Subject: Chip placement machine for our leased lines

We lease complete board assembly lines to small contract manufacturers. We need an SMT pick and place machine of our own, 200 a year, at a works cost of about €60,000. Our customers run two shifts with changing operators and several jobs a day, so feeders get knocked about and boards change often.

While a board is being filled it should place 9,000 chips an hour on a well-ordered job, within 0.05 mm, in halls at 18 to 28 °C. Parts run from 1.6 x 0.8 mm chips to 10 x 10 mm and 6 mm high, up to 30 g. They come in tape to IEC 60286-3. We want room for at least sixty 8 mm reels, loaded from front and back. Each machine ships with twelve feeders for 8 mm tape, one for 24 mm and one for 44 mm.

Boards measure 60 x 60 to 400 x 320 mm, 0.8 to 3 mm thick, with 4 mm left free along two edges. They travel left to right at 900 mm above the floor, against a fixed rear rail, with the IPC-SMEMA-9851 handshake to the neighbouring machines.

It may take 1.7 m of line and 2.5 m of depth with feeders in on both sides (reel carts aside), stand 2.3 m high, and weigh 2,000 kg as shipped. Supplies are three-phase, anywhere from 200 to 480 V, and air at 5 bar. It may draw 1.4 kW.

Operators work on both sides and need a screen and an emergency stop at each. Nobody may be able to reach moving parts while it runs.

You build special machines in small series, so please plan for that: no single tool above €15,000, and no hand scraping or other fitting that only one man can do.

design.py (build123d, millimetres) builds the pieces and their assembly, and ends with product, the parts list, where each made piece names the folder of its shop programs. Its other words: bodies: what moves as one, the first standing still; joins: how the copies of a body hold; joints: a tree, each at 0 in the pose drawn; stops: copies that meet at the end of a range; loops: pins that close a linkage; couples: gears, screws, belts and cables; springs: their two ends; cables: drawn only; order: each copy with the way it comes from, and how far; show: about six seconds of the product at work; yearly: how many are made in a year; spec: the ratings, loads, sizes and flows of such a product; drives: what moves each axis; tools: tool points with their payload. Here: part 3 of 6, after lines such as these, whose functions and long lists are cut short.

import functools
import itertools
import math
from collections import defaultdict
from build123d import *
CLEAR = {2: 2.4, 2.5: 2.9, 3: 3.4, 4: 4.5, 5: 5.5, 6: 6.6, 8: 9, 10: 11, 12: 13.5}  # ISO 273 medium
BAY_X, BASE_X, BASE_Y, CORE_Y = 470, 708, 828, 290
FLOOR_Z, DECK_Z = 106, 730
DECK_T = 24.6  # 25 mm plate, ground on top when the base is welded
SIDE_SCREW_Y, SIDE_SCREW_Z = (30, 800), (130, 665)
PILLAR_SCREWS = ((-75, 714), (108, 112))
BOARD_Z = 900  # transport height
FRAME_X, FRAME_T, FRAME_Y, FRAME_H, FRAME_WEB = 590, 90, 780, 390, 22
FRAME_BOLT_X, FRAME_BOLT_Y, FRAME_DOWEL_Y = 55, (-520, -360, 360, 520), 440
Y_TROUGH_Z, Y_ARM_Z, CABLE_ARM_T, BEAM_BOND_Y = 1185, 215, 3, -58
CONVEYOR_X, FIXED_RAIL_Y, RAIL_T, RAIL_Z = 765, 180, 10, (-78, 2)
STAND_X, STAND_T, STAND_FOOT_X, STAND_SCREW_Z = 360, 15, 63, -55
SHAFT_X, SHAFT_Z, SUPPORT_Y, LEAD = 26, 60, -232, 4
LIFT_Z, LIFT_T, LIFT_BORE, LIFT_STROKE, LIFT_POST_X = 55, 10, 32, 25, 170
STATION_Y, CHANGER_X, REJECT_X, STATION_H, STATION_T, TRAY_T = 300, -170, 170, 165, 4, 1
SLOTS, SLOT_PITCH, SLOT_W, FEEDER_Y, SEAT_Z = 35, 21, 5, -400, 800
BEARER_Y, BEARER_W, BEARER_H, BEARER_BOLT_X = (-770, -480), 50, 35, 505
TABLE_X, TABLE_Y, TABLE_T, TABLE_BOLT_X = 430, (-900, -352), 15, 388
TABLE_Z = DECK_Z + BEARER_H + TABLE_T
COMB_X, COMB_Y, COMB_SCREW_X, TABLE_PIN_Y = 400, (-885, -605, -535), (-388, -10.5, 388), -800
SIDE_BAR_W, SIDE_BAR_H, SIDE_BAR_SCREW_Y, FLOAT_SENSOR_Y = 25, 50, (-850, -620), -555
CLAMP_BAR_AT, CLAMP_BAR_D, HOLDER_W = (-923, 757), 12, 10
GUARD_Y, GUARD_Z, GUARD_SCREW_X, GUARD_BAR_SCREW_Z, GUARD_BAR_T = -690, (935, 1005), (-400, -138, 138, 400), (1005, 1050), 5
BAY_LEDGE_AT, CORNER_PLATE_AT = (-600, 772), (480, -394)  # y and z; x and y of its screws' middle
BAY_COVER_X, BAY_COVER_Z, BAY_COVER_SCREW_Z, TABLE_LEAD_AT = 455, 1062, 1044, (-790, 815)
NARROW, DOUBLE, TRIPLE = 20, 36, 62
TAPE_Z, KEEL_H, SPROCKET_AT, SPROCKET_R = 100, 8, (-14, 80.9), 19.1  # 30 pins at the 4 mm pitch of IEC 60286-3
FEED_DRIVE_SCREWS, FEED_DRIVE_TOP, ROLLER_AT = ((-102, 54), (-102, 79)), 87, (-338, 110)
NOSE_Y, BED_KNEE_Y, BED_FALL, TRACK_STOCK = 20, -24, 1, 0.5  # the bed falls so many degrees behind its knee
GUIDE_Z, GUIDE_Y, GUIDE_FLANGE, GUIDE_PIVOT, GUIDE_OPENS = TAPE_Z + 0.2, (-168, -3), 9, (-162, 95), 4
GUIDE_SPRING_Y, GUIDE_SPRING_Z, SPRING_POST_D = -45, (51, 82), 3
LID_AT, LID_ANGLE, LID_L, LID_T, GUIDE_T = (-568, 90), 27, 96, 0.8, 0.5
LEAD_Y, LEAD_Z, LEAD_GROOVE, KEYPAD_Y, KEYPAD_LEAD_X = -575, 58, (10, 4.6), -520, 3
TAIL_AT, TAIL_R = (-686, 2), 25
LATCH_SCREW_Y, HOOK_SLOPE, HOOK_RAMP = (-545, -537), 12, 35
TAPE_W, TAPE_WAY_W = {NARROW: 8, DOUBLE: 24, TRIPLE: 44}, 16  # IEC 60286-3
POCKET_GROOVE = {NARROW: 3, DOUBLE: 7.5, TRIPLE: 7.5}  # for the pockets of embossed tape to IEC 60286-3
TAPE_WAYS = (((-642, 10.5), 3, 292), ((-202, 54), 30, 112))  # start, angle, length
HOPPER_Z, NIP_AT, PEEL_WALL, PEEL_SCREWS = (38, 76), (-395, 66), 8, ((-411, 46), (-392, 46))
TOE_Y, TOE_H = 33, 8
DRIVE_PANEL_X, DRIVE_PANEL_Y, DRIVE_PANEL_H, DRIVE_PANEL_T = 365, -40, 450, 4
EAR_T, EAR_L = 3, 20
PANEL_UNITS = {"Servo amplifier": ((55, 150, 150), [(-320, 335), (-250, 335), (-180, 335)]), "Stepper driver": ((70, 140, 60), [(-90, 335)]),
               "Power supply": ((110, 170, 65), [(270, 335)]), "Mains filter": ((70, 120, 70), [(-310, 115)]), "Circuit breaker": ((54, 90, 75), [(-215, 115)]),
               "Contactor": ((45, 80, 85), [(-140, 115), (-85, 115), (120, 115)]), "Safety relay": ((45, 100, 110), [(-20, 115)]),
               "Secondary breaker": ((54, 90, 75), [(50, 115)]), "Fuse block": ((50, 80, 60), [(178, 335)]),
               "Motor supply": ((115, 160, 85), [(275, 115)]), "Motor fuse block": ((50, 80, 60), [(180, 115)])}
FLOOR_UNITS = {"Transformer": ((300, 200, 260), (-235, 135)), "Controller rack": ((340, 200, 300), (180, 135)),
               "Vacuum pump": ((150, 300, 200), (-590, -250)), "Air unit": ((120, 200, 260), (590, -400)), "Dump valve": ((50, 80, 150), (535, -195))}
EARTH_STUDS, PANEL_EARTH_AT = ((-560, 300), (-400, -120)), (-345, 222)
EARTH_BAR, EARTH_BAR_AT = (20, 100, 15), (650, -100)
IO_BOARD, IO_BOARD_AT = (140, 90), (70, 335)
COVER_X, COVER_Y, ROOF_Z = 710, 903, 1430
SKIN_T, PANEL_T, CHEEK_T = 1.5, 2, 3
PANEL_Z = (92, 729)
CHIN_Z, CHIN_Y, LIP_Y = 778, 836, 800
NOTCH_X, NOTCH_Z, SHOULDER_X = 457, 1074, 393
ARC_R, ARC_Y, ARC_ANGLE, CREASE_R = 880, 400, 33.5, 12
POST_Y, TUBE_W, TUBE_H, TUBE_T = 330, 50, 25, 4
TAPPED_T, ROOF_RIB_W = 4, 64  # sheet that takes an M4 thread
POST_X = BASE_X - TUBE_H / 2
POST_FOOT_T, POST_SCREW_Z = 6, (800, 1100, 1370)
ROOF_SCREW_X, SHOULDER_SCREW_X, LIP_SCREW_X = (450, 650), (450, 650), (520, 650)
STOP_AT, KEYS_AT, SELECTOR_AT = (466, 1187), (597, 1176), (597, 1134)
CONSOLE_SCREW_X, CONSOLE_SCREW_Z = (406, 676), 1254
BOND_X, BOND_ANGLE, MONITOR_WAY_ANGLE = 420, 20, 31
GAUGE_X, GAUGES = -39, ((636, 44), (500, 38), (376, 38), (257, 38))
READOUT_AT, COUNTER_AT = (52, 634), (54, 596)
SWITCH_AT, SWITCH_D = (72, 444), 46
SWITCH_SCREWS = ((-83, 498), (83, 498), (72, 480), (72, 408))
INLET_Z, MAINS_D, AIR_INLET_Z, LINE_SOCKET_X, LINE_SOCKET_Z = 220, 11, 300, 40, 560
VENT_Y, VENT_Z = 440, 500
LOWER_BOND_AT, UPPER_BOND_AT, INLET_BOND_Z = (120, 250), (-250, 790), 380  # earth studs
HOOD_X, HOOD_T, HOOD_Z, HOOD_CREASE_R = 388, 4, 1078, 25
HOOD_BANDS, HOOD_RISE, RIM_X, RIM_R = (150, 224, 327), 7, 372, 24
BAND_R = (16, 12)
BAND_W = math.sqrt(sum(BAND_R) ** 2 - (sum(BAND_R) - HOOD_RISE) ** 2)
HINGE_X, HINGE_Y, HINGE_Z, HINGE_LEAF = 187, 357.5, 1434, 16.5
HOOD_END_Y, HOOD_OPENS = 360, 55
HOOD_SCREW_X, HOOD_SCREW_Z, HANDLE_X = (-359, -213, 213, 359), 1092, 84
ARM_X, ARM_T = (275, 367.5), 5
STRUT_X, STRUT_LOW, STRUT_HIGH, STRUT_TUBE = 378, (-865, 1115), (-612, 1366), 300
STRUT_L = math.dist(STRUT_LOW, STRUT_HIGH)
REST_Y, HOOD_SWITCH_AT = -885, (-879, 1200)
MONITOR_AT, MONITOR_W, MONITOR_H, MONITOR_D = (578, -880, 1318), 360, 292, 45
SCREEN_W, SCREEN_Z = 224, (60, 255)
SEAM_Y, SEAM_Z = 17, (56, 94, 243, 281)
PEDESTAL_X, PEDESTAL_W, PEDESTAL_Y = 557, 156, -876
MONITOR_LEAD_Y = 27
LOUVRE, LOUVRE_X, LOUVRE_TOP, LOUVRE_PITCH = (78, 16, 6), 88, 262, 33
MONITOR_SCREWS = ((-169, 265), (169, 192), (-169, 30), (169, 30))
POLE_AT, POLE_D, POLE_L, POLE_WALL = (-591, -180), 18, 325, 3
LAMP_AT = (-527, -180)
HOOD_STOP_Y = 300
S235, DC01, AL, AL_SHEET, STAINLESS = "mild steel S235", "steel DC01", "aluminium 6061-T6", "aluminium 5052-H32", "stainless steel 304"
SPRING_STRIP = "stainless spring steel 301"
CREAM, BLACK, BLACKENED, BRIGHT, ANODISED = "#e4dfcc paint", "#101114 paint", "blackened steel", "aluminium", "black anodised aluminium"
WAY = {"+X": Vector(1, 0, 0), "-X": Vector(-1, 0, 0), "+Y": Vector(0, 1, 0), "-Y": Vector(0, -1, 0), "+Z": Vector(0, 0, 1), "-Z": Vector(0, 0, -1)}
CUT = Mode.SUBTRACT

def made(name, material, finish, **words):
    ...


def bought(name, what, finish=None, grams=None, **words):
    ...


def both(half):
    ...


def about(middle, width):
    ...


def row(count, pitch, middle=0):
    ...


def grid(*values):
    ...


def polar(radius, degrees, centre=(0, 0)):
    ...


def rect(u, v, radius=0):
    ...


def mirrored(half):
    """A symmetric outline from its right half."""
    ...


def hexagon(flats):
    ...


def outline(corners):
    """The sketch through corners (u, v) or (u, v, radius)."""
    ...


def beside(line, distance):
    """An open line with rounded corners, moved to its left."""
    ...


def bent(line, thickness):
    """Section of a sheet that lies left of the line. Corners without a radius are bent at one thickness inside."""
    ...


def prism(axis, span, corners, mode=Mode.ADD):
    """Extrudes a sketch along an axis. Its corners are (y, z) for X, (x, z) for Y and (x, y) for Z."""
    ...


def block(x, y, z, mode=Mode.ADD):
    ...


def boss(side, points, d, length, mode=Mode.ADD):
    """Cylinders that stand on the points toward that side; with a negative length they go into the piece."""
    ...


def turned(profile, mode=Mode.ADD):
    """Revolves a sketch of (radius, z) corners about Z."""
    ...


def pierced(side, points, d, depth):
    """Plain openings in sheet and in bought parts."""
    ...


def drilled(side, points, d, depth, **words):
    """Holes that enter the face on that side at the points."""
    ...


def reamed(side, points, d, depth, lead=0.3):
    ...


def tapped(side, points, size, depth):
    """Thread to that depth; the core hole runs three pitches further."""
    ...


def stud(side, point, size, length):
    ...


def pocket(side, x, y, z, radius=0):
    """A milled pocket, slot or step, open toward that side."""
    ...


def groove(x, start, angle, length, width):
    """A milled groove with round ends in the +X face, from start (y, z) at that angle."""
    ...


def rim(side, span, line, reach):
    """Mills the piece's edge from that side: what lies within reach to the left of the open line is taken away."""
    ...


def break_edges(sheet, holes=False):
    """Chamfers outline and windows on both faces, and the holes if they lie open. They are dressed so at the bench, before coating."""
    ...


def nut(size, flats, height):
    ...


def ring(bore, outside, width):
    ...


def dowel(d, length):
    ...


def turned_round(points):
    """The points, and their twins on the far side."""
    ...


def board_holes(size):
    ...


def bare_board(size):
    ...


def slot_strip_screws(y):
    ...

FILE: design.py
@made("Bay cover", DC01, BLACK)
def make_bay_cover():
    """The floor under a hood, from its sill to the guard bar."""
    front, tab = HOOD_T - COVER_Y, SHOULDER_X - 40
    with BuildPart() as cover:
        prism("X", both(BAY_COVER_X), bent([(GUARD_Y, BAY_COVER_SCREW_Z - 10), (GUARD_Y, BAY_COVER_Z), (front + PANEL_T, BAY_COVER_Z), (front + PANEL_T, HOOD_Z - 3)], PANEL_T))
        for s in both(1):  # round the hood rests
            block((s * tab, s * BAY_COVER_X), (front, front + 6), (0, HOOD_Z), CUT)
        pierced("+Y", grid(GUARD_SCREW_X, GUARD_Y, BAY_COVER_SCREW_Z), 5.5, PANEL_T)
        break_edges(cover.part)
    return cover.part


@made("Table blank", DC01, BLACK)
def make_table_blank():
    """Shuts the opening over a table that has no feeders."""
    between, over = TABLE_X - SIDE_BAR_W - 4, TABLE_Z + SIDE_BAR_H + 4
    with BuildPart() as blank:
        prism("Y", (-PANEL_T, 0), mirrored([(between, TABLE_Z + 4, 3), (between, over, 3), (BAY_COVER_X - 3, over, 3), (BAY_COVER_X - 3, GUARD_Z[1], 3)]))
        pierced("+Y", grid(GUARD_SCREW_X, 0, GUARD_Z[1] - 10) + slot_strip_screws(0), 5.5, PANEL_T)
        break_edges(blank.part)
    return blank.part


# ======================================================================== Tape feeders: on the table's seat, about their slot

def across(width, inset=0):
    return inset - NARROW / 2, width - NARROW / 2 - inset


def tape_bed(start, below=0):
    """The line that the tape runs on, from y = start over the sprocket, round the nose and down."""
    top, front = TAPE_Z - below, NOSE_Y - below
    return [(start, top - (BED_KNEE_Y - start) * math.tan(math.radians(BED_FALL))), (BED_KNEE_Y, top), (front, top, front - SPROCKET_AT[0]), (front, -KEEL_H)]


def guide_land():
    """The edge beside the tape: the guide rests on its front, and the guide's tail meets its rear when it is lifted."""
    knee, pivot = Vector(BED_KNEE_Y, GUIDE_Z), Vector(GUIDE_PIVOT)
    tail = pivot + (Vector(GUIDE_Y[0], GUIDE_Z) - pivot).rotate(Axis.Z, GUIDE_OPENS)
    return [tuple(tail + (tail - knee) / 10)[:2], (BED_KNEE_Y, GUIDE_Z), (0, GUIDE_Z)]


def feeder_frame(width):
    (left, right), middle, pin = across(width), sum(across(width)) / 2, TABLE_PIN_Y - FEEDER_Y
    lane, nose, top = (right - TAPE_W[width] - 1.5, right), NOSE_Y + TRACK_STOCK, GUIDE_Z + TRACK_STOCK
    with BuildPart() as frame:
        prism("X", (left, right), [
            (TOE_Y, 0, 1), (TOE_Y, TOE_H - 1.5), (TOE_Y - 1.5, TOE_H), (nose, TOE_H, 7.5),
            (nose, top, nose - SPROCKET_AT[0]), (-172, top, 3), (-190, 80, 10), (-290, 80, 10), (-324, 118, 6), (-350, 118, 6),
            (-364, LID_AT[1], 10), LID_AT, (*polar(LID_L + 8, 180 + LID_ANGLE, LID_AT), 10), (-720, 36, 3), (-720, 26, 3), (-630, 22, 9), (-630, TAIL_AT[1], 9),
            (*TAIL_AT, TAIL_R), (TAIL_AT[0], -48, 3), (-600, -48, 10), (-590, -85, 4), (-560, -85, 4), (-558, -KEEL_H, 8), (pin - 30, -KEEL_H), (pin - 20, 0, 8),
            (pin + 20, 0, 8), (pin + 30, -KEEL_H), (-110, -KEEL_H), (-100, 0, 8)])
        pocket("+X", (left, right), (-360, -130), (16, 64), 10)
        for way in (*TAPE_WAYS, (NIP_AT, 90, 34)):  # the tape runs from the tail through the front window and up under its guide; the film goes down to the peel drive
            groove(lane, *way, TAPE_WAY_W)
        pocket("+X", lane, (nose, TOE_Y + 10), (-10, TOE_H + 18), 8)  # the empty tape drops beside the toe
        pocket("+X", (left + PEEL_WALL, right), (-560, -366), HOPPER_Z, 8)  # peel drive, and the hopper for the film
        pocket("+X", (left + PEEL_WALL, right), (-660, -540), (52, 72), 8)  # the hopper's mouth, under its lid
        pocket("+X", (right - 15, right), (-112, -4), (44, FEED_DRIVE_TOP + 1), 8)  # feed drive
        pocket("+X", (right - 4.3, right), about(SPROCKET_AT[0], 44), about(SPROCKET_AT[1], 44), 21)  # sprocket
        for side, x in (("+X", (right - GUIDE_T - 0.15, right)), ("-X", (left, left + GUIDE_T + 0.15))):  # for the guide's flanges and pins
            pocket(side, x, (GUIDE_Y[0] - 22, NOSE_Y + 6), (FEED_DRIVE_TOP, top + 12), 8)
            reamed(side, [(min(x, key=lambda v: abs(v - middle)), *GUIDE_PIVOT)], 2.98, 7.5, 0.2)
        pocket("+X", (left + 4, right), about(ROLLER_AT[0] + 6, 76), (102, 130), 8)  # leaves the roller's ear
        pocket("+X", (SLOT_W / 2 - 0.05, right), (-510, -85), (-20, 0), 8)  # the two sides of the keel
        pocket("-X", (left, 0.05 - SLOT_W / 2), (-510, -85), (-20, 0), 8)
        wide, deep = LEAD_GROOVE
        pocket("-X", (left, left + deep), about(LEAD_Y, wide), (-92, LEAD_Z + wide / 2), 4)  # the lead runs up from the tail, and on to the drives
        pocket("-X", (left, left + deep), (LEAD_Y - wide / 2, -345), about(LEAD_Z, wide), 4)
        pocket("+X", (right - deep, right), (-145, -105), about(LEAD_Z, wide), 4)
        drilled("-X", [(left + deep, -376, LEAD_Z)], 5, PEEL_WALL - deep)
        drilled("-X", [(left + deep, KEYPAD_Y, LEAD_Z)], 9, PEEL_WALL - deep)
        tapped("-X", [(left, y, z) for y, z in PEEL_SCREWS], 3, PEEL_WALL)
        drilled("+Z", [(KEYPAD_LEAD_X, KEYPAD_Y, LID_AT[1])], 9, 14)
        tapped("+X", [(right - 15, y, z) for y, z in FEED_DRIVE_SCREWS], 3, 5 if width == NARROW else 6)
        tapped("-X", [(left, *ROLLER_AT)], 4, 4)
        rim("+X", lane, tape_bed(GUIDE_Y[0] - 15), 5)
        rim("+X", (lane[0] + 0.7, right - 4.3), tape_bed(-124, POCKET_GROOVE[width]), POCKET_GROOVE[width] + 1)
        rim("-X", (left, lane[0]), guide_land(), 3)
        rim("-X", (left, left + 2), beside(guide_land(), -1), 3)  # clears the guide's bend
        tapped((0, *polar(1, 90 + LID_ANGLE)), [(middle, *polar(10, 180 + LID_ANGLE, LID_AT))], 3, 7)
        tapped("-Y", [(middle, TAIL_AT[0], -38)], 3, 7)
        tapped("-Z", grid(0, LATCH_SCREW_Y, -KEEL_H), 3, 9)
        drilled("-Z", [(0, pin, 0)], 4.1, 11, cone=5.4)
        if width > NARROW:
            drilled("-Z", grid(list(range(SLOT_PITCH, int(right), SLOT_PITCH)), pin, 0), 5, 11)
    return frame.part


def tape_guide(width):
    """A hinged channel that its spring presses on the tape with 4 N; its tongue turns the empty tape down into the table's slot."""
    (left, right), pick, hook = across(width), SPROCKET_AT[0], GUIDE_SPRING_Z[1] - 1 - GUIDE_Z
    edge, window = right - TAPE_W[width] - 1.5, (pick - TAPE_W[width] / 2, pick + min(TAPE_W[width] / 2, 7))
    with BuildPart() as guide:
        prism("Y", GUIDE_Y, bent([(right, hook - 3), (right, GUIDE_T), (left, GUIDE_T), (left, -GUIDE_FLANGE)], GUIDE_T))
        for y in ((GUIDE_Y[0], GUIDE_SPRING_Y - 4), (GUIDE_SPRING_Y + 4, GUIDE_Y[1])):  # leaves the spring's ear
            block((left, right), y, (hook - 3, -GUIDE_FLANGE), CUT)
        prism("X", across(width, 1.5), bent([(GUIDE_Y[1], 0), (NOSE_Y + 2, 0, 22), (NOSE_Y + 2, 24 - GUIDE_Z)], GUIDE_T))
        prism("Z", (0, 1), rect(about(right - 3.1, 1.2), about(pick, 18), 0.5), CUT)  # for the sprocket's pins
        prism("Z", (0, 1), rect((edge + 0.5, right - 2.5), window, 0.5), CUT)  # pick window
        prism("Z", (0, 1), rect((edge, right - 3.5), about(min(window[0], pick - 9) - 4, 2), 0.5), CUT)  # the cover film is peeled through this slit
        pierced("+X", [(right, GUIDE_PIVOT[0], GUIDE_PIVOT[1] - GUIDE_Z)], 3.2, width)
        pierced("+X", [(right, GUIDE_SPRING_Y, hook)], 2, GUIDE_T)
    return guide.part


def hopper_lid(width, twin=False):
    with BuildPart() as lid:
        prism("X", across(width, 0.5), bent([(-LID_L, 7), (-LID_L, 0, 5 * GUIDE_T), (-1, 0)], GUIDE_T))
        pierced("-Z", [(sum(across(width)) / 2, -10, 0)], CLEAR[3], 1)
        if twin:
            block(both(1), (-LID_L, -16), (0, 7), CUT)
    return lid.part


def tape_chute(width):
    y, z = TAIL_AT
    with BuildPart() as chute:
        prism("X", across(width, 0.5), bent([(y, -46), (y, z, TAIL_R), (y + 42, z)], LID_T))
        pierced("+Y", [(sum(across(width)) / 2, y, -38)], CLEAR[3], 1)
    return chute.part


@made("Narrow feeder frame", AL, BRIGHT)
def make_narrow_feeder_frame():
    return feeder_frame(NARROW)


@made("Narrow tape guide", STAINLESS, "stainless steel")
def make_narrow_tape_guide():
    return tape_guide(NARROW)


@made("Narrow hopper lid", SPRING_STRIP, "stainless steel")
def make_narrow_hopper_lid():
    return hopper_lid(NARROW)


@made("Twin hopper lid", SPRING_STRIP, "stainless steel")
def make_twin_hopper_lid():
    return hopper_lid(NARROW, twin=True)


@made("Narrow tape chute", STAINLESS, "chrome")
def make_narrow_tape_chute():
    return tape_chute(NARROW)


@made("Medium feeder frame", AL, BRIGHT)
def make_medium_feeder_frame():
    return feeder_frame(DOUBLE)


@made("Medium tape guide", STAINLESS, "stainless steel")
def make_medium_tape_guide():
    return tape_guide(DOUBLE)


@made("Medium hopper lid", SPRING_STRIP, "stainless steel")
def make_medium_hopper_lid():
    return hopper_lid(DOUBLE)


@made("Medium tape chute", STAINLESS, "chrome")
def make_medium_tape_chute():
    return tape_chute(DOUBLE)


@made("Wide feeder frame", AL, BRIGHT)
def make_wide_feeder_frame():
    return feeder_frame(TRIPLE)


@made("Wide tape guide", STAINLESS, "stainless steel")
def make_wide_tape_guide():
    return tape_guide(TRIPLE)


@made("Wide hopper lid", SPRING_STRIP, "stainless steel")
def make_wide_hopper_lid():
    return hopper_lid(TRIPLE)


@made("Wide tape chute", STAINLESS, "chrome")
def make_wide_tape_chute():
    return tape_chute(TRIPLE)


FEED_DRIVE = "flat worm gear motor 24 V 3 W with encoder and tape sprocket, 0.15 N m"


@bought("Feed drive", FEED_DRIVE, "#3a3c42 paint", 120)
def make_feed_drive():
    with BuildPart() as case:
        prism("X", (0, 7.5), rect((-110, -5), (46, FEED_DRIVE_TOP), 8))
        prism("X", (7.5, 10), rect((-94, -5), (46, FEED_DRIVE_TOP), 8))
        pierced("+X", [(10, *SPROCKET_AT)], 6.06, 8)
        tapped("+X", [(10, GUIDE_SPRING_Y, GUIDE_SPRING_Z[0] - SPRING_POST_D / 2)], 2.5, 6)
        pierced("-X", [(0, y, z) for y, z in FEED_DRIVE_SCREWS], CLEAR[3], 8)
    return case.part


@bought("Feed sprocket", FEED_DRIVE, "stainless steel", 10)
def make_feed_sprocket():
    with BuildPart() as sprocket:
        prism("X", (11.5, 12.3), [polar(r, 12 * k + a) for k in range(30) for r, a in ((SPROCKET_R, -1.9), (SPROCKET_R + 1.6, 0), (SPROCKET_R, 1.9))])
        boss("+X", [(2.5, 0, 0)], 6, 11)
        boss("+X", [(11.1, 0, 0)], 2 * SPROCKET_R - 0.1, 2.7)  # the rim carries the tape's edge
    return sprocket.part


GUIDE_SPRING = {"wire": 0.6, "outer": 4.4, "active_coils": 28, "free_length": 24, "fitted_length": GUIDE_SPRING_Z[1] - GUIDE_SPRING_Z[0], "ends": "hooks"}


@made("Guide spring", STAINLESS, "stainless steel")
def make_guide_spring():
    return ring(GUIDE_SPRING["outer"] - 2 * GUIDE_SPRING["wire"], GUIDE_SPRING["outer"], GUIDE_SPRING["fitted_length"])

@bought("Spring post", "anchor post 3 mm for a tension spring, M2.5 stud", "steel", 0.4, material="steel")
def make_spring_post():
    with BuildPart() as post:
        boss("+Z", [(0, 0, 0)], SPRING_POST_D, 4.8)
        stud("-Z", (0, 0, 0), 2.5, 5)
        pierced("+X", [(SPRING_POST_D / 2, 0, 2.3)], 1.2, SPRING_POST_D)  # for the hook
        block(both(0.25), both(2), (4, 5), CUT)
    return post.part


@bought("Guide pin", "ISO2338 3x8")
def make_guide_pin():
    return dowel(3, 8)


PEEL_DRIVE = {width: f"gear motor 24 V 1.5 W with slipping clutch and sprung nip rollers for the film of {tape} mm tape, 0.025 N m" for width, tape in TAPE_W.items()}


def peel_drive(width):
    (y, z), reach = NIP_AT, width - PEEL_WALL - 0.5
    with BuildPart() as case:
        prism("X", (0, 2.5), rect((-418, -368), (40, 74), 6))
        prism("X", (2.5, reach), rect((-384, -368), (40, 74), 6))
        boss("+X", [(2.5, y + 5, z)], 9.9, reach - 2.5)
        pierced("-X", [(0, y - 6, z)], 4.06, 2.5)
        pierced("-X", [(0, *at) for at in PEEL_SCREWS], CLEAR[3], 2.5)
    return case.part


def nip_roller(width):
    with BuildPart() as roller:
        boss("+X", [(0.3, 0, 0)], 4, 3)
        boss("+X", [(2.6, 0, 0)], 12, width - PEEL_WALL - 3.1)
    return roller.part


@bought("Narrow peel drive", PEEL_DRIVE[NARROW], "#3a3c42 paint", 30)
def make_narrow_peel_drive():
    return peel_drive(NARROW)


@bought("Narrow nip roller", PEEL_DRIVE[NARROW], "white plastic", 2)
def make_narrow_nip_roller():
    return nip_roller(NARROW)


@bought("Medium peel drive", PEEL_DRIVE[DOUBLE], "#3a3c42 paint", 45)
def make_medium_peel_drive():
    return peel_drive(DOUBLE)


@bought("Medium nip roller", PEEL_DRIVE[DOUBLE], "white plastic", 5)
def make_medium_nip_roller():
    return nip_roller(DOUBLE)


@bought("Wide peel drive", PEEL_DRIVE[TRIPLE], "#3a3c42 paint", 70)
def make_wide_peel_drive():
    return peel_drive(TRIPLE)


@bought("Wide nip roller", PEEL_DRIVE[TRIPLE], "white plastic", 9)
def make_wide_nip_roller():
    return nip_roller(TRIPLE)


def peel_roller(width):  # it turns on its stud, but is drawn in one with it
    with BuildPart() as roller:
        turned([(0, 0), (3.5, 0), (3.5, 0.5), (6, 0.5), (6, width - 5), (0, width - 5)])
        stud("-Z", (0, 0, 0), 4, 4)
    return roller.part


@bought("Narrow peel roller", "acetal idler roller 12 x 15 on an M4 stud", "white plastic", 4)
def make_narrow_peel_roller():
    return peel_roller(NARROW)


@bought("Medium peel roller", "acetal idler roller 12 x 31 on an M4 stud", "white plastic", 8)
def make_medium_peel_roller():
    return peel_roller(DOUBLE)


@bought("Wide peel roller", "acetal idler roller 12 x 57 on an M4 stud", "white plastic", 14)
def make_wide_peel_roller():
    return peel_roller(TRIPLE)


@bought("Feeder keypad", "self-adhesive feeder control module 24 V with four keys", "#1a1f1e plastic", 20)
def make_feeder_keypad():
    with BuildPart() as pad:
        prism("X", both(9.5), [(-45, 0), (45, 0), (42, 11, 2), (-42, 11, 2)])
        boss("+Z", grid(0, row(4, 15, -6), 11), 10, 1.2)
    return pad.part


@made("Feeder latch", SPRING_STRIP, "stainless steel", flexible=True)
def make_feeder_latch():
    """Its root lies ahead of the hook, so that a pull draws the hook in. The ramp leads it over the bar, and is pulled back to free it."""
    y, z = CLAMP_BAR_AT[0] - FEEDER_Y, CLAMP_BAR_AT[1] - SEAT_Z
    touch = polar(CLAMP_BAR_D / 2, 270 - HOOK_SLOPE, (y, z))
    nose, knee = polar(6.5, -HOOK_SLOPE, touch), polar(10, 180 - HOOK_SLOPE, touch)
    with BuildPart() as latch:
        prism("X", both(5), bent([polar(25, 270 - HOOK_RAMP, nose), (*nose, 5 * LID_T), (*knee, 4 * LID_T), (y + 9, -KEEL_H, 5 * LID_T), (LATCH_SCREW_Y[0] - 4.5, -KEEL_H)], LID_T))
        pierced("+Z", grid(0, LATCH_SCREW_Y, -KEEL_H), CLEAR[3], 1)
    return latch.part


# ======================================================================== Electrics and air

def ear_holes(size, z, x=0, y=0):
    width, length, _ = size
    return grid(about(x, width - 40) if width > 115 else x, about(y, length + EAR_L), z)


def eared_case(size, screw, body=True):
    """A bought unit that stands on z = 0 on two ears."""
    width, length, height = size
    prism("Z", (0, EAR_T), rect(both(width / 2), both(length / 2 + EAR_L), 3))
    pierced("-Z", ear_holes(size, 0), CLEAR[screw] + 0.5, EAR_T)
    if body:
        prism("Z", (EAR_T, height), rect(both(width / 2), both(length / 2), 2))


def panel_unit(name, terminals):
    width, length, height = size = PANEL_UNITS[name][0]
    with BuildPart() as unit:
        eared_case(size, 4)
        with Locations(*grid(row(terminals, width / (terminals + 0.5)), both(length / 2 - 10), height)):
            Box(width / (terminals + 3), 10, 12, mode=CUT)
    return unit.part


@bought("Servo amplifier", "linear servo amplifier 200 V 400 W, 3 A, 9 A peak, with 24 V control supply, quick-stop input and dynamic brake", "#2b2c30 plastic", 1400)
def make_servo_amplifier():
    return panel_unit("Servo amplifier", 3)


@bought("Stepper driver", "three-axis closed-loop stepper driver 24 V 2 A, with separate logic supply", "#2b2c30 plastic", 450)
def make_stepper_driver():
    return panel_unit("Stepper driver", 4)


@bought("Power supply", "power supply 200 V to 24 V 600 W, with fuse", "#b9bcc0 paint", 1500)
def make_power_supply():
    return panel_unit("Power supply", 6)


@bought("Motor supply", "three-phase power supply 200 V to 24 V 960 W, 40 A, 60 A for 4 s, with fuse", "#b9bcc0 paint", 1900)
def make_motor_supply():
    return panel_unit("Motor supply", 6)


@bought("Motor fuse block", "fuse block 24 V with three slow fuses, 8, 10 and 25 A", "#55585c plastic", 140)
def make_motor_fuse_block():
    return panel_unit("Motor fuse block", 3)


@bought("Mains filter", "three-phase mains filter 480 V 10 A", "nickel", 1100)
def make_mains_filter():
    return panel_unit("Mains filter", 3)


@bought("Circuit breaker", "circuit breaker, three poles, 480 V 10 A", "#d9d9d4 plastic", 380)
def make_circuit_breaker():
    return panel_unit("Circuit breaker", 3)


@bought("Secondary breaker", "circuit breaker, three poles, 240 V 6 A", "#d9d9d4 plastic", 380)
def make_secondary_breaker():
    return panel_unit("Secondary breaker", 3)


@bought("Fuse block", "fuse block 24 V with seven fuses, 1 to 16 A", "#55585c plastic", 160)
def make_fuse_block():
    return panel_unit("Fuse block", 7)


@bought("Contactor", "contactor, three poles, 32 A, with mirror contact, coil 24 V", "#55585c plastic", 370)
def make_contactor():
    return panel_unit("Contactor", 3)


@bought("Safety relay", "two-channel safety relay 24 V with manual reset, instant and 0.2 s delayed contacts", "#e8c414 plastic", 350)
def make_safety_relay():
    return panel_unit("Safety relay", 2)


@bought("Transformer", "three-phase transformer 2 kVA, taps 200 to 480 V, to 200 V", "#4d5057 paint", 48000)
def make_transformer():
    width, length, height = size = FLOOR_UNITS["Transformer"][0]
    with BuildPart() as unit:
        eared_case(size, 8, body=False)
        block(both(width / 2), both(40), (EAR_T, height))
        for x in row(3, width / 3):
            prism("Z", (55, height - 55), rect(about(x, width / 3 - 6), both(length / 2 - 15), 25))
    return unit.part


@bought("Controller rack", "controller rack 24 V 120 W with CPU, motion, vision and feeder cards and fan", "#9a9da2 paint", 14000)
def make_controller_rack():
    width, length, height = size = FLOOR_UNITS["Controller rack"][0]
    with BuildPart() as unit:
        eared_case(size, 8)
        with Locations(*grid(row(8, 38), length / 2, height / 2 + 15)):
            Box(34, 6, height - 60, mode=CUT)
    return unit.part


@bought("Vacuum pump", "dry vane vacuum pump 200 V 250 W with intake filter and thermal cut-out", "#3d5a78 paint", 17000)
def make_vacuum_pump():
    width, length, height = size = FLOOR_UNITS["Vacuum pump"][0]
    with BuildPart() as unit:
        eared_case(size, 8, body=False)
        block(both(35), both(length / 2 - 20), (EAR_T, 50))
        boss("+Y", [(0, -length / 2, 100)], width - 20, length - 100)
        prism("Y", (length / 2 - 100, length / 2), rect(both(width / 2), (30, height), 20))
    return unit.part


@bought("Air unit", "air unit 5 bar: shut-off valve, filter, regulators and three 24 V cylinder valves", "#b9bcc0 paint", 5500)
def make_air_unit():
    width, length, height = size = FLOOR_UNITS["Air unit"][0]
    with BuildPart() as unit:
        eared_case(size, 8, body=False)
        block((-36, -30), both(length / 2), (EAR_T, height - 60))
        block(both(30), both(length / 2), (height - 120, height - 60))
        boss("+Z", grid(0, row(4, 48), height - 60), 36, 60)
        boss("-Z", grid(0, both(60), height - 120), 44, 100)
    return unit.part


@bought("Dump valve", "two-channel safety dump valve 24 V 3 W, vents when off, with silencer", "#b9bcc0 paint", 900)
def make_dump_valve():
    width, length, height = size = FLOOR_UNITS["Dump valve"][0]
    with BuildPart() as unit:
        eared_case(size, 8, body=False)
        block(both(width / 2), both(length / 2), (EAR_T, height - 50))
        boss("+Z", grid(0, both(length / 4), height - 50), 32, 50)
    return unit.part


@bought("Cabinet fan", "fan 120 x 25, 24 V 4 W", "black plastic", 160)
def make_cabinet_fan():
    with BuildPart() as fan:
        prism("X", (-25, 0), rect(both(60), both(60), 6))
        pierced("+X", [(0, 0, 0)], 114, 25)
        boss("-X", [(-2, 0, 0)], 44, 23)
        for a in range(0, 360, 72):
            prism("X", (-25, -21), [polar(20, a), polar(58, a + 10), polar(58, a + 30), polar(20, a + 40)])
        tapped("+X", grid(0, both(52.5), both(52.5)), 4, 12)
    return fan.part


@made("Drive panel", S235, "zinc steel")
def make_drive_panel():
    """Lies in XY with its parts' side up."""
    with BuildPart() as panel:
        prism("X", both(DRIVE_PANEL_X), bent([(DRIVE_PANEL_H, -25), (DRIVE_PANEL_H, 0), (0, 0), (0, -45)], DRIVE_PANEL_T))
        pierced("-Y", grid(row(3, 300), 0, -28), CLEAR[8], DRIVE_PANEL_T)
        tapped("+Z", [p for size, places in PANEL_UNITS.values() for at in places for p in ear_holes(size, 0, *at)] + [(*PANEL_EARTH_AT, 0)], 4, DRIVE_PANEL_T)
        tapped("+Z", [(IO_BOARD_AT[0] + x, IO_BOARD_AT[1] + y, 0) for x, y in board_holes(IO_BOARD)], 3, DRIVE_PANEL_T)
    return panel.part


def ring_lug(size):
    with BuildPart() as lug:
        prism("Z", (0, 1.5), rect((-4.5, 9), both(4.5), 4))
        boss("+X", [(7, 0, 2.6)], 5, 10)
        pierced("-Z", [(0, 0, 0)], size + 0.3, 1.5)
    return lug.part


@bought("Earth lug", "earth ring lug M4 with toothed lock washer", "tin", 1.5, material="copper")
def make_earth_lug():
    return ring_lug(4)


@bought("Large earth lug", "earth ring lug M5 with toothed lock washer", "tin", 1.5, material="copper")
def make_large_earth_lug():
    return ring_lug(5)


@bought("Earth bar", "earth terminal bar, six ways, with toothed feet", "brass", 190, material="brass")
def make_earth_bar():
    with BuildPart() as bar:
        eared_case(EARTH_BAR, 8)
        pierced("+Z", grid(0, row(6, 15), EARTH_BAR[2]), 5, 8)
    return bar.part


@made("IO board", "FR4", "#1c6b35 plastic")
def make_io_board():
    return bare_board(IO_BOARD)


def floor_bolts():
    return [p for size, at in FLOOR_UNITS.values() for p in ear_holes(size, 0, *at)] + grid(row(3, 300), DRIVE_PANEL_Y + 28, 0) + turned_round(ear_holes(EARTH_BAR, 0, *EARTH_BAR_AT))


def deck_holes():
    """What is bolted to the deck."""
    frames = both(FRAME_X + FRAME_BOLT_X)
    drilled("+Z", grid(frames, FRAME_BOLT_Y, 0), CLEAR[12], DECK_T)
    reamed("+Z", grid(frames, both(FRAME_DOWEL_Y), 0), 9.98, DECK_T, 0.5)
    reamed("+Z", grid(both(LIFT_POST_X), 0, 0), 21.03, DECK_T, 0.5)
    tapped("+Z", turned_round(grid(both(BEARER_BOLT_X), BEARER_Y, 0)), 12, DECK_T)
    tapped("+Z", turned_round(grid(both(POST_X), about(POST_Y, 84), 0) + grid(both(48), about(STATION_Y, 56), 0))
           + grid([x + d for x in both(STAND_X) for d in both(STAND_FOOT_X)], (FIXED_RAIL_Y + RAIL_T + STAND_T / 2, SUPPORT_Y + STAND_T / 2), 0)
           + grid(about(CHANGER_X, 90) + about(REJECT_X, 90), STATION_Y - 10, 0), 6, 14)
    tapped("+Z", turned_round(grid([s * x for x in LIP_SCREW_X for s in both(1)], -LIP_Y - 12, 0) + grid(both(CORNER_PLATE_AT[0]), about(CORNER_PLATE_AT[1], 60), 0))
           + grid(both(17), both(17), 0), 4, 9)


# ======================================================================== Covers

def crown(crease):
    """The two corners of the covers' side view: the crease and the large arc."""
    knee = ARC_Y + ARC_R * math.tan(math.radians(ARC_ANGLE / 2))
    return [(-COVER_Y, ROOF_Z - (COVER_Y - knee) * math.tan(math.radians(ARC_ANGLE)), crease), (-knee, ROOF_Z, ARC_R)]


def shoulder_line():
    """Outside of a shoulder, from the roof down to the deck."""
    return [(-POST_Y - 1, ROOF_Z), *crown(CREASE_R)[::-1], (-COVER_Y, CHIN_Z, 2 * SKIN_T), (-CHIN_Y, DECK_Z, 2 * SKIN_T), (-LIP_Y, DECK_Z)]


def on_arc(x, angle, height=0):
    """A point over the large arc, so many degrees from its top, and the normal there."""
    return (x, *polar(ARC_R + height, 90 + angle, (-ARC_Y, ROOF_Z - ARC_R))), (0, *polar(1, 90 + angle))


def arc_z(y):
    return ROOF_Z - ARC_R + math.sqrt(ARC_R ** 2 - (y + ARC_Y) ** 2)


def shoulder_skin(s):
    prism("X", (s * SHOULDER_X, s * COVER_X), bent(shoulder_line(), SKIN_T))
    block((0, s * NOTCH_X), (-COVER_Y - 1, 0), (0, NOTCH_Z), CUT)
    pierced("+Z", grid([s * x for x in SHOULDER_SCREW_X], -POST_Y - 13, ROOF_Z), 5.5, SKIN_T)
    pierced("-Z", grid([s * x for x in LIP_SCREW_X], -LIP_Y - 12, DECK_Z), 6, SKIN_T)


@made("Plain shoulder", DC01, CREAM)
def make_plain_shoulder():
    with BuildPart() as skin:
        shoulder_skin(-1)
        break_edges(skin.part)
    return skin.part


@made("Console shoulder", DC01, CREAM)
def make_console_shoulder():
    with BuildPart() as skin:
        shoulder_skin(1)
        pierced("-Y", [(x, -COVER_Y, z) for x, z in (STOP_AT, SELECTOR_AT)], 22.3, SKIN_T)  # IEC 60947-5-1
        pierced("-Y", grid(CONSOLE_SCREW_X, -COVER_Y, CONSOLE_SCREW_Z), 5, SKIN_T)
        prism("Y", (-COVER_Y, SKIN_T - COVER_Y), rect(about(KEYS_AT[0], 36), about(KEYS_AT[1] + 20, 14), 2), CUT)
        for x, angle, d in ((BOND_X, BOND_ANGLE, 4.5), (PEDESTAL_X, MONITOR_WAY_ANGLE, 20)):
            spot, normal = on_arc(x, angle, 1)
            pierced(normal, [spot], d, 4)
        break_edges(skin.part)
    return skin.part


@made("Outer cheek", DC01, CREAM)
def make_outer_cheek():
    with BuildPart() as cheek:
        prism("X", both(PANEL_T / 2), [*beside(shoulder_line(), SKIN_T)[:-1], (-POST_Y - 1, DECK_Z + SKIN_T)])
        pierced("+X", grid(PANEL_T / 2, -POST_Y - 13, POST_SCREW_Z), 5.5, PANEL_T)
        break_edges(cheek.part)
    return cheek.part


@made("Inner cheek", DC01, CREAM)
def make_inner_cheek():
    half, low, end = CHEEK_T / 2, HOOD_Z - 14, -POST_Y - TUBE_W / 2 - 2
    with BuildPart() as cheek:
        prism("X", both(half), [(end, ROOF_Z - SKIN_T), *beside(shoulder_line(), SKIN_T)[1:3], (SKIN_T - COVER_Y, low), (-840, low, 5),
                                (-840, 1270, 40), (-660, 1366, 300), (-480, 1404, 300), (end, 1404)])
        pierced("+X", grid(half, about(REST_Y, 18), HOOD_Z - 6) + grid(half, HOOD_SWITCH_AT[0], about(HOOD_SWITCH_AT[1], 22)), CLEAR[4], CHEEK_T)
    return cheek.part


@made("Shoulder return", DC01, CREAM)
def make_shoulder_return():
    with BuildPart() as strip:
        prism("X", both(SKIN_T / 2), [(SKIN_T - COVER_Y, NOTCH_Z), *beside(shoulder_line(), SKIN_T)[3:5], (-824, DECK_Z + SKIN_T), (-824, NOTCH_Z)])
        break_edges(strip.part)
    return strip.part


@made("Strut boss", S235, CREAM)
def make_strut_boss():
    with BuildPart() as part:
        boss("+Z", [(0, 0, 0)], 25, 7)
        tapped("+Z", [(0, 0, 7)], 5, 7)
    return part.part


@made("Console stiffener", DC01, "zinc steel")
def make_console_stiffener():
    with BuildPart() as angle:
        prism("X", (CONSOLE_SCREW_X[0] - 7, CONSOLE_SCREW_X[1] + 7), bent([(0, 9), (0, -18), (25, -18)], TAPPED_T))
        tapped("-Y", grid(CONSOLE_SCREW_X, 0, 0), 4, TAPPED_T)
    return angle.part


def pillar_tray(s):
    half = (COVER_X - BAY_X + PANEL_T) / 2
    prism("Z", PANEL_Z, bent([(-half, 14), (-half, -SKIN_T), (half, -SKIN_T), (half, 14)], SKIN_T))
    pierced("+Y", [(s * x, 0, z) for x, z in PILLAR_SCREWS], 5.5, SKIN_T)


@made("Gauge panel", DC01, CREAM)
def make_gauge_panel():
    with BuildPart() as panel:
        pillar_tray(1)
        for z, d in GAUGES:
            pierced("+Y", [(GAUGE_X, 0, z)], d + 0.4, SKIN_T)
        for (x, z), width in ((READOUT_AT, 26.4), (COUNTER_AT, 36.4)):
            block(about(x, width), (-SKIN_T, 0), about(z, 15.4), CUT)
        break_edges(panel.part)
    return panel.part


@made("Switch panel", DC01, CREAM)
def make_switch_panel():
    with BuildPart() as panel:
        pillar_tray(-1)
        pierced("+Y", [(SWITCH_AT[0], 0, SWITCH_AT[1])], SWITCH_D, SKIN_T)
        pierced("+Y", [(x, 0, z) for x, z in SWITCH_SCREWS], CLEAR[5], SKIN_T)
        break_edges(panel.part)
    return panel.part


@made("Inlet panel", DC01, CREAM)
def make_inlet_panel():
    with BuildPart() as panel:
        pillar_tray(1)
        for z, d in ((INLET_Z, 20.4), (AIR_INLET_Z, 22.3), (INLET_BOND_Z, CLEAR[4])):
            pierced("+Y", [(0, 0, z)], d, SKIN_T)
        pierced("+Y", grid(both(LINE_SOCKET_X), 0, LINE_SOCKET_Z), 22.3, SKIN_T)
        break_edges(panel.part)
    return panel.part


def vent_slots(y, z, count):
    for height in row(count, 12, z):
        prism("X", both(PANEL_T / 2), rect(about(y, 90), about(height, 6), 3), CUT)


@made("Lower side panel", DC01, CREAM)
def make_lower_side_panel():
    with BuildPart() as panel:
        prism("X", both(PANEL_T / 2), rect((1, BASE_Y - 1), PANEL_Z, 2))
        pierced("+X", grid(PANEL_T / 2, SIDE_SCREW_Y, SIDE_SCREW_Z), 5.5, PANEL_T)
        pierced("+X", grid(PANEL_T / 2, about(VENT_Y, 105), about(VENT_Z, 105)), 5, PANEL_T)  # 120 mm fan
        pierced("+X", [(PANEL_T / 2, *LOWER_BOND_AT)], CLEAR[4], PANEL_T)
        vent_slots(VENT_Y, VENT_Z, 8)
        break_edges(panel.part)
    return panel.part


@made("Conveyor side panel", DC01, CREAM)
def make_conveyor_side_panel():
    with BuildPart() as panel:
        prism("X", both(PANEL_T / 2), rect(both(POST_Y - 1), (DECK_Z + SKIN_T, ROOF_Z - SKIN_T - 0.5), 2))
        prism("X", both(PANEL_T / 2), rect(both(200), (BOARD_Z - 84, BOARD_Z + 30), 5), CUT)
        pierced("+X", grid(PANEL_T / 2, both(POST_Y - 13), POST_SCREW_Z), 5.5, PANEL_T)
        pierced("+X", [(PANEL_T / 2, *UPPER_BOND_AT)], CLEAR[4], PANEL_T)
        for y in both(150):
            vent_slots(y, 1320, 6)
        break_edges(panel.part)
    return panel.part


def pole_screws(z):
    return [(*polar(21, a), z) for a in (90, 210, 330)]


def roof_screws(z):
    return grid([s * x for x in ROOF_SCREW_X for s in both(1)], both(POST_Y - 13), z)


def hinge_screws(y, z):
    return grid([s * HINGE_X + d for s in both(1) for d in both(15)], y, z)


@made("Roof", DC01, CREAM)
def make_roof():
    edge, tongue = POST_Y - 1, POST_Y + TUBE_W / 2 - 2
    with BuildPart() as roof:
        prism("Z", (-SKIN_T, 0), mirrored([(SHOULDER_X - 2, -tongue), (SHOULDER_X - 2, -edge), (COVER_X, -edge), (COVER_X, edge), (SHOULDER_X - 2, edge), (SHOULDER_X - 2, tongue)]))
        pierced("+Z", roof_screws(0) + hinge_screws(both(HINGE_Y - HINGE_LEAF), 0), 5.5, SKIN_T)
        pierced("+Z", [(POLE_AT[0] + x, POLE_AT[1] + y, 0) for x, y, _ in pole_screws(0)] + grid(both(120), both(HOOD_STOP_Y - 18), 0), CLEAR[4], SKIN_T)
        pierced("+Z", turned_round([(*LAMP_AT, 0)]), 22.3, SKIN_T)
        pierced("+Z", [(*POLE_AT, 0)], 14, SKIN_T)
        break_edges(roof.part)
    return roof.part


@made("Roof rib", S235, CREAM)
def make_roof_rib():
    half, y = ROOF_RIB_W / 2, POLE_AT[1]
    with BuildPart() as rib:
        prism("Y", both(POST_Y - TUBE_W / 2 - 2), bent([(half, -TUBE_H), (half, 0), (-half, 0), (-half, -TUBE_H)], TAPPED_T))
        pierced("+Z", [(0, y, 0)], 14, TAPPED_T)
        tapped("+Z", [(u, y + v, 0) for u, v, _ in pole_screws(0)], 4, TAPPED_T)
    return rib.part


def box_tube(axis, span, width, height):
    prism(axis, span, rect(both(width / 2), both(height / 2), 2 * TUBE_T))
    prism(axis, span, rect(both(width / 2 - TUBE_T), both(height / 2 - TUBE_T), TUBE_T), CUT)


@made("Cover post", S235, BLACK)
def make_cover_post():
    with BuildPart() as post:
        box_tube("Z", (DECK_Z + POST_FOOT_T, ROOF_Z - SKIN_T - TUBE_H), TUBE_H, TUBE_W)
        tapped("+X", grid(TUBE_H / 2, both(13), POST_SCREW_Z), 4, TUBE_T)
        tapped("-X", [(-TUBE_H / 2, 0, Y_TROUGH_Z + 22)], 4, TUBE_T)
    return post.part


@made("Post foot", S235, BLACK)
def make_post_foot():
    with BuildPart() as foot:
        prism("Z", (0, POST_FOOT_T), rect(both(TUBE_H / 2), both(55), 3))
        pierced("-Z", grid(0, (-42, 0, 42), 0), 7.5, POST_FOOT_T)
    return foot.part


@made("Roof bar", S235, BLACK)
def make_roof_bar():
    with BuildPart() as bar:
        box_tube("X", both(BASE_X), TUBE_W, TUBE_H)
        tapped("+Z", grid([s * x for x in SHOULDER_SCREW_X for s in both(1)], -13, TUBE_H / 2) + grid([s * x for x in ROOF_SCREW_X for s in both(1)], 13, TUBE_H / 2)
               + hinge_screws(POST_Y - HINGE_Y + HINGE_LEAF, TUBE_H / 2), 4, TUBE_T)
    return bar.part


@made("Hood stop", DC01, CREAM)
def make_hood_stop():
    with BuildPart() as stop:
        prism("X", both(166), bent([(0, 41), (0, 0), (30, 0)], PANEL_T))
        for s in both(1):
            prism("Y", (0, PANEL_T), [(s * 166, 8), (s * 166, 41), (s * 85, 41)], CUT)
            prism("Y", (0, PANEL_T), rect(about(s * 45, 78), (24, 35), 5.5), CUT)
        pierced("-Z", grid(both(120), 18, 0), 5, PANEL_T)
        break_edges(stop.part)
    return stop.part


@bought("Cup washer", "painted steel cup washer M4, 18 mm", "#d9d5c5 paint", 4, material="steel")
def make_cup_washer():
    with BuildPart() as washer:
        turned([(2.1, 0), (9, 0), (9, 3.2, 2.5), (4.3, 3.2), (4.3, 1.5), (2.1, 1.5)])
    return washer.part


@bought("Nut M4", "ISO4032 M4")
def make_nut_m4():
    return nut(4, 7, 3.2)


@bought("Nut M5", "ISO4032 M5")
def make_nut_m5():
    return nut(5, 8, 4.7)


# ======================================================================== Hoods

HOOD_TILT = math.degrees(math.atan2(ROOF_Z - HOOD_Z - 1, COVER_Y - HOOD_END_Y))


def sag(radius, run):
    return radius - math.sqrt(radius ** 2 - run ** 2)


def hood_line(x, inset=0, past=0):
    """Side view of the hood's skin at x, inset from its outside. The chord between its two edges is z = 0."""
    rise = HOOD_RISE - sag(RIM_R - inset, max(abs(x) - RIM_X, 0))
    for edge, fall in zip(HOOD_BANDS, (1, -1, 1)):
        first, second = (BAND_R[0] - inset, BAND_R[1] + inset)[::fall]
        run = min(max(abs(x) - edge + BAND_W / 2, 0), BAND_W)
        rise -= fall * (sag(first, run) if run < BAND_W * first / sum(BAND_R) else HOOD_RISE - sag(second, BAND_W - run))
    raised = beside([(-COVER_Y, 0), *crown(HOOD_CREASE_R), (4 - ARC_Y, ROOF_Z)], rise)[1:]
    slope = math.tan(math.radians(HOOD_TILT))
    line = beside([(-COVER_Y, HOOD_Z + 1 - past + inset * slope), (-COVER_Y, HOOD_Z + 32), *raised, (-HOOD_END_Y - 8, ROOF_Z), (past - HOOD_END_Y - inset / slope, ROOF_Z)], -inset)
    return [(*tuple(Vector(y + COVER_Y, z - HOOD_Z - 1).rotate(Axis.Z, -HOOD_TILT))[:2], r) for y, z, r in line]


def hood_loft(section, half):
    """Lofts section(x) across the hood: straight over the bands, rounded over their edges and the rims."""
    rounds = [row(7, BAND_W / 6, x) for x in HOOD_BANDS] + [row(5, (half - RIM_X) / 4, (half + RIM_X) / 2)]
    rounds = sorted(sorted(s * x for x in stations) for stations in rounds for s in both(1))
    spans = rounds + [(a[-1], b[0]) for a, b in zip(rounds, rounds[1:])]
    lofts = [Solid.make_loft([Plane.YZ.offset(x) * outline(section(x)).outer_wire() for x in span], ruled=len(span) == 2) for span in spans]
    return Solid(Shell([f for loft in lofts for f in loft.faces() if len(f.edges()) == 4 or abs(f.center().X) > half - 0.01]))


@made("Hood", "PC", "#4a4658 clear")
def make_hood():
    with BuildPart() as hood:
        add(hood_loft(lambda x: hood_line(x) + hood_line(x, HOOD_T)[::-1], HOOD_X), clean=False)
        lay = Rot(-HOOD_TILT, 0, 0) * Pos(0, COVER_Y, -HOOD_Z - 1)
        for side, points in (("-Y", grid(HOOD_SCREW_X + both(HANDLE_X), -COVER_Y, HOOD_SCREW_Z)), ("+Z", hinge_screws(-HINGE_Y - HINGE_LEAF, ROOF_Z))):
            drilled(tuple(WAY[side].rotate(Axis.X, -HOOD_TILT)), [(lay * Pos(p)).position for p in points], 9, HOOD_T)
    return hood.part


@made("Hood arm", S235, "#8b8b92 paint")
def make_hood_arm():
    line = [(-COVER_Y, HOOD_Z + 28), *crown(HOOD_CREASE_R), (-388, ROOF_Z)]
    with BuildPart() as arm:
        prism("X", both(ARM_T / 2), beside(line, -HOOD_T - 1) + beside(line, -21)[::-1])
        y, z = STRUT_HIGH
        prism("X", both(ARM_T / 2), [(y - 9, z + 20), (y - 9, z - 9, 8), (y + 9, z - 9, 8), (y + 9, z + 24)])
        tapped("+X", [(ARM_T / 2, y, z)], 5, ARM_T)
    return arm.part


@made("Hood sill", S235, "#1b1c20 paint")
def make_hood_sill():
    with BuildPart() as sill:
        prism("Y", (0, ARM_T), rect(both(RIM_X), (0, 28), 2))
        tapped("-Y", grid(HOOD_SCREW_X, 0, HOOD_SCREW_Z - HOOD_Z), 5, ARM_T)
        pierced("-Y", grid(both(HANDLE_X), 0, HOOD_SCREW_Z - HOOD_Z), 5.5, ARM_T)
        break_edges(sill.part)
    return sill.part


@made("Hood hinge bar", S235, "#1b1c20 paint")
def make_hood_hinge_bar():
    with BuildPart() as bar:
        prism("Z", (-ARM_T, 0), rect(both(RIM_X), (-388, -364), 2))
        tapped("+Z", hinge_screws(-HINGE_Y - HINGE_LEAF, 0), 4, ARM_T)
    return bar.part


@bought("Hood spacer", "steel spacer sleeve 8 x 5.3 x 4", "zinc steel", 0.9, material="steel")
def make_hood_spacer():  # the screws clamp through these, and the sheet can grow round them
    return ring(5.3, 8, HOOD_T)


@bought("Hood handle", "polyamide bow handle, 168 mm centres, M5 inserts", "#1d1e21 plastic", 60, material="PA6")
def make_hood_handle():
    with BuildPart() as handle:
        prism("Z", both(9), mirrored([(HANDLE_X - 12, -36, 30), (HANDLE_X + 12, 0), (HANDLE_X - 12, 0), (HANDLE_X - 22, -25, 16)]))
        fillet([e for e in handle.edges() if abs(e.center().Z) > 8 and e.center().Y < -0.1], 3)
        tapped("+Y", grid(both(HANDLE_X), 0, 0), 5, 9)
    return handle.part


@bought("Finishing washer", "stainless finishing washer M5, 16 mm", "stainless steel", 2, material="stainless steel")
def make_finishing_washer():
    with BuildPart() as washer:
        turned([(2.7, 0), (8, 0), (8, 3, 1.2), (5.3, 3, 1), (5.3, 1), (2.7, 1)])
    return washer.part


def hinge_leaf(s, knuckles):
    low = ROOF_Z - HINGE_Z
    prism("Z", (low, low + 2), rect(both(25), sorted((s * 4.3, s * 25)), 1))
    for x0, x1 in knuckles:
        boss("+X", [(x0, 0, 0)], 7, x1 - x0)
        block((x0, x1), (s * 1, s * 5), (low + 0.4, low + 2))
    pierced("-Z", grid(both(15), s * HINGE_LEAF, low), CLEAR[4], 2)


@bought("Hinge fixed leaf", "stainless butt hinge 50 x 50", "stainless steel", 28)
def make_hinge_fixed_leaf():
    with BuildPart() as leaf:
        hinge_leaf(1, ((-25, -10), (10, 25)))
        boss("+X", [(-10, 0, 0)], 3.5, 20)
    return leaf.part


@bought("Hinge moving leaf", "stainless butt hinge 50 x 50", "stainless steel", 22)
def make_hinge_moving_leaf():
    with BuildPart() as leaf:
        hinge_leaf(-1, (both(9.9),))
        pierced("+X", [(10, 0, 0)], 3.6, 20)
    return leaf.part


GAS_SPRING = "gas spring 15/6, 220 mm stroke, 50 N, with eyes"


def strut_stroke():
    hinge = Vector(-HINGE_Y, HINGE_Z)
    return ((Vector(STRUT_HIGH) - hinge).rotate(Axis.Z, -HOOD_OPENS) + hinge - Vector(STRUT_LOW)).length - STRUT_L


def strut_eye():
    boss("+X", [(-7.8, 0, 0)], 13, 15.6)
    pierced("+X", [(8, 0, 0)], 6.1, 16)


@bought("Gas spring tube", GAS_SPRING, "black paint", 150)
def make_gas_spring_tube():
    with BuildPart() as tube:
        turned([(0, 4), (4, 4), (4, 14), (7.5, 16), (7.5, STRUT_TUBE, 1.5), (3.05, STRUT_TUBE), (3.05, STRUT_TUBE - 15), (6, STRUT_TUBE - 15), (6, 20), (0, 20)])
        strut_eye()
    return tube.part


@bought("Gas spring rod", GAS_SPRING, "chrome", 75)
def make_gas_spring_rod():
    with BuildPart() as rod:
        piston = STRUT_TUBE - 15 - STRUT_L - strut_stroke()
        turned([(0, -4), (3, -4), (3, piston), (5.95, piston), (5.95, piston - 8), (0, piston - 8)])
        strut_eye()
    return rod.part


@bought("Shoulder screw", "shoulder screw ISO 7379 6 x 16, M5", "blackened steel", 7, material="steel")
def make_shoulder_screw():
    with BuildPart() as screw:
        turned([(0, 0), (3, 0), (3, 16), (5, 16), (5, 20.5), (0, 20.5)])
        prism("Z", (18, 20.5), hexagon(3), CUT)
        stud("-Z", (0, 0, 0), 5, 6)
    return screw.part


@made("Hood rest", "brass C360", "brass")
def make_hood_rest():
    with BuildPart() as rest:
        prism("X", (-36, 0), rect(both(20), both(6)))
        tapped("+X", grid(0, both(9), 0), 4, 10)
    return rest.part


@bought("Hood switch", "coded non-contact safety switch 24 V, two channels", "#b3202a plastic", 35)
def make_hood_switch():
    with BuildPart() as switch:
        prism("X", (-13, 0), rect(both(13), both(18), 2))
        pierced("+X", grid(0, 0, both(11)), CLEAR[4], 13)
    return switch.part


@bought("Switch actuator", "coded magnet for a safety switch, self-adhesive", "#b3202a plastic", 12)
def make_switch_actuator():
    with BuildPart() as magnet:
        prism("X", (0, 6), rect(both(13), both(18), 2))
    return magnet.part


# ======================================================================== Monitors, controls, tower

def bezel_line():
    half = MONITOR_W / 2
    return mirrored([(-half, MONITOR_D - SKIN_T), (-half, 8, 2 * SKIN_T), (17 - half, 0, 2 * SKIN_T)])


@made("Monitor bezel", DC01, CREAM)
def make_monitor_bezel():
    with BuildPart() as bezel:
        prism("Z", (0, MONITOR_H), bent(bezel_line(), SKIN_T))
        prism("Y", (0, SKIN_T), rect(both(SCREEN_W / 2), SCREEN_Z, 3), CUT)
        block(both(MONITOR_W / 2), about(SEAM_Y, 0.8), SEAM_Z[1:3], CUT)  # the seam in each side, with its relief holes
        pierced("+X", grid(MONITOR_W / 2, SEAM_Y, SEAM_Z), 3, MONITOR_W)
        break_edges(bezel.part)
    return bezel.part


def monitor_foot_screws(x, y, z):
    return grid(about(x, 110), about(y + 25, 18), z)


def monitor_cap(thickness):
    prism("Z", (0, thickness), beside(bezel_line(), SKIN_T))


@made("Monitor top", DC01, CREAM)
def make_monitor_top():
    with BuildPart() as top:
        monitor_cap(SKIN_T)
    return top.part


@made("Monitor floor", DC01, CREAM)
def make_monitor_floor():
    x = PEDESTAL_X - MONITOR_AT[0]
    with BuildPart() as floor:
        monitor_cap(TAPPED_T)
        pierced("-Z", monitor_foot_screws(x, 0, 0), CLEAR[4], TAPPED_T)
        pierced("-Z", [(x, MONITOR_LEAD_Y, 0)], 23, TAPPED_T)
    return floor.part


@made("Monitor lug", DC01, CREAM)
def make_monitor_lug():
    with BuildPart() as lug:
        block((-9.5, 9.5), (-TAPPED_T, 0), both(12))
        tapped("+Y", [(0, 0, 0)], 4, TAPPED_T)
    return lug.part


def louvre_places():
    return [(x, LOUVRE_TOP - k * LOUVRE_PITCH) for x, count in ((-LOUVRE_X, 4), (LOUVRE_X, 2)) for k in range(count)]


def monitor_back_holes():
    return [(-x, z) for x, z in MONITOR_SCREWS] + grid(both(37.5), about(100, 75))  # VESA 75

@made("Monitor back", DC01, CREAM)
def make_monitor_back():
    """Lies in XY with its outside up."""
    length, width, height = LOUVRE

    def hood(x, y, z):
        foot = Wire.make_polygon([(x + u, y + v, z) for u, v, _ in rect(both(length / 2), both(width / 2))])
        ridge = Wire.make_polygon([(x + u, y + v, z + height) for u, v, _ in rect(both(length / 2 - height), (-width / 2, 0.01 - width / 2))])
        return Solid.make_loft([foot, ridge], ruled=True)
    with BuildPart() as back:
        block(both(MONITOR_W / 2), (0, MONITOR_H), (0, SKIN_T))
        break_edges(back.part)
        for x, y in louvre_places():
            add(hood(x, y, SKIN_T))
            add(hood(x, y, 0), mode=CUT)
        pierced("-Z", [(x, y, 0) for x, y in monitor_back_holes()], 5, SKIN_T)
    return back.part


@bought("Touch panel", "open-frame LCD touch panel 24 V 15 W, VESA 75", "#23402c plastic", 1900)
def make_touch_panel():
    with BuildPart() as panel:
        prism("Y", (SKIN_T + 0.5, 22), rect(both(SCREEN_W / 2 + 14), (SCREEN_Z[0] - 12, SCREEN_Z[1] + 12), 3))
        block(both(70), (22, MONITOR_D - SKIN_T), (52, 150))
        tapped("+Y", grid(both(37.5), MONITOR_D - SKIN_T, about(100, 75)), 4, 9)
    return panel.part


def pedestal_end():
    """Where the underside of the pedestal's top meets the shoulder."""
    return -ARC_Y - math.sqrt(ARC_R ** 2 - (MONITOR_AT[2] - TAPPED_T - ROOF_Z + ARC_R) ** 2)


@made("Monitor pedestal", DC01, CREAM)
def make_monitor_pedestal():
    top = MONITOR_AT[2]
    with BuildPart() as pedestal:
        prism("X", both(PEDESTAL_W / 2), bent([(pedestal_end(), top), (PEDESTAL_Y, top), (PEDESTAL_Y, arc_z(PEDESTAL_Y + TAPPED_T))], TAPPED_T))
        tapped("+Z", monitor_foot_screws(0, MONITOR_AT[1], top), 4, TAPPED_T)
        pierced("+Z", [(0, MONITOR_AT[1] + MONITOR_LEAD_Y, top)], 16, TAPPED_T)
    return pedestal.part


def sheet_grommet(hole, sheet):
    r = hole / 2
    with BuildPart() as grommet:
        turned([(r - 3, sheet), (r - 3, -sheet - 2), (r, -sheet - 2), (r + 0.8, -sheet), (r, -sheet), (r, 0), (r + 2.5, 0), (r + 2.5, sheet, 1)])
    return grommet.part


@bought("Cable grommet", "rubber grommet for a 16 mm hole in 4 mm sheet", "black rubber", 1.5, material="rubber")
def make_cable_grommet():
    return sheet_grommet(16, TAPPED_T)


@bought("Shoulder grommet", "rubber grommet for a 20 mm hole in 1.5 mm sheet", "black rubber", 1.5, material="rubber")
def make_shoulder_grommet():
    return sheet_grommet(20, SKIN_T)


@bought("Liner grommet", "rubber grommet for a 20 mm hole in 2 mm sheet", "black rubber", 1.5, material="rubber")
def make_liner_grommet():
    return sheet_grommet(20, PANEL_T)


@made("Pedestal gusset", DC01, CREAM)
def make_pedestal_gusset():
    front, top, rear = PEDESTAL_Y + TAPPED_T, MONITOR_AT[2] - TAPPED_T, pedestal_end() - 6
    with BuildPart() as gusset:
        prism("X", both(SKIN_T / 2), [(front, top, TAPPED_T), (front, arc_z(front) + 0.3), (rear, arc_z(rear) + 0.3), (rear, top)])
    return gusset.part


def panel_part(front, d, depth):
    """A round part for a panel cut-out: its front as (radius, z) corners, and a body with a snap bead behind the sheet."""
    r = d / 2
    turned([(0, -depth), (r, -depth), (r, -SKIN_T - 4), (r + 0.6, -SKIN_T), (r, -SKIN_T), (r, 0), *front])


def nut_part(front, depth):
    """A round part for a 22 mm hole, with a thread behind the sheet for its ring nut."""
    turned([(0, 0), *front])
    stud("-Z", (0, 0, 0), 22, 12)
    boss("-Z", [(0, 0, -12)], 20, depth - 12)


@bought("Ring nut", "ring nut M22 x 1.5", "black plastic", 2, material="PA6")
def make_ring_nut():
    with BuildPart() as part:
        prism("Z", (0, 6), hexagon(27))
        tapped("-Z", [(0, 0, 0)], 22, 6)
    return part.part
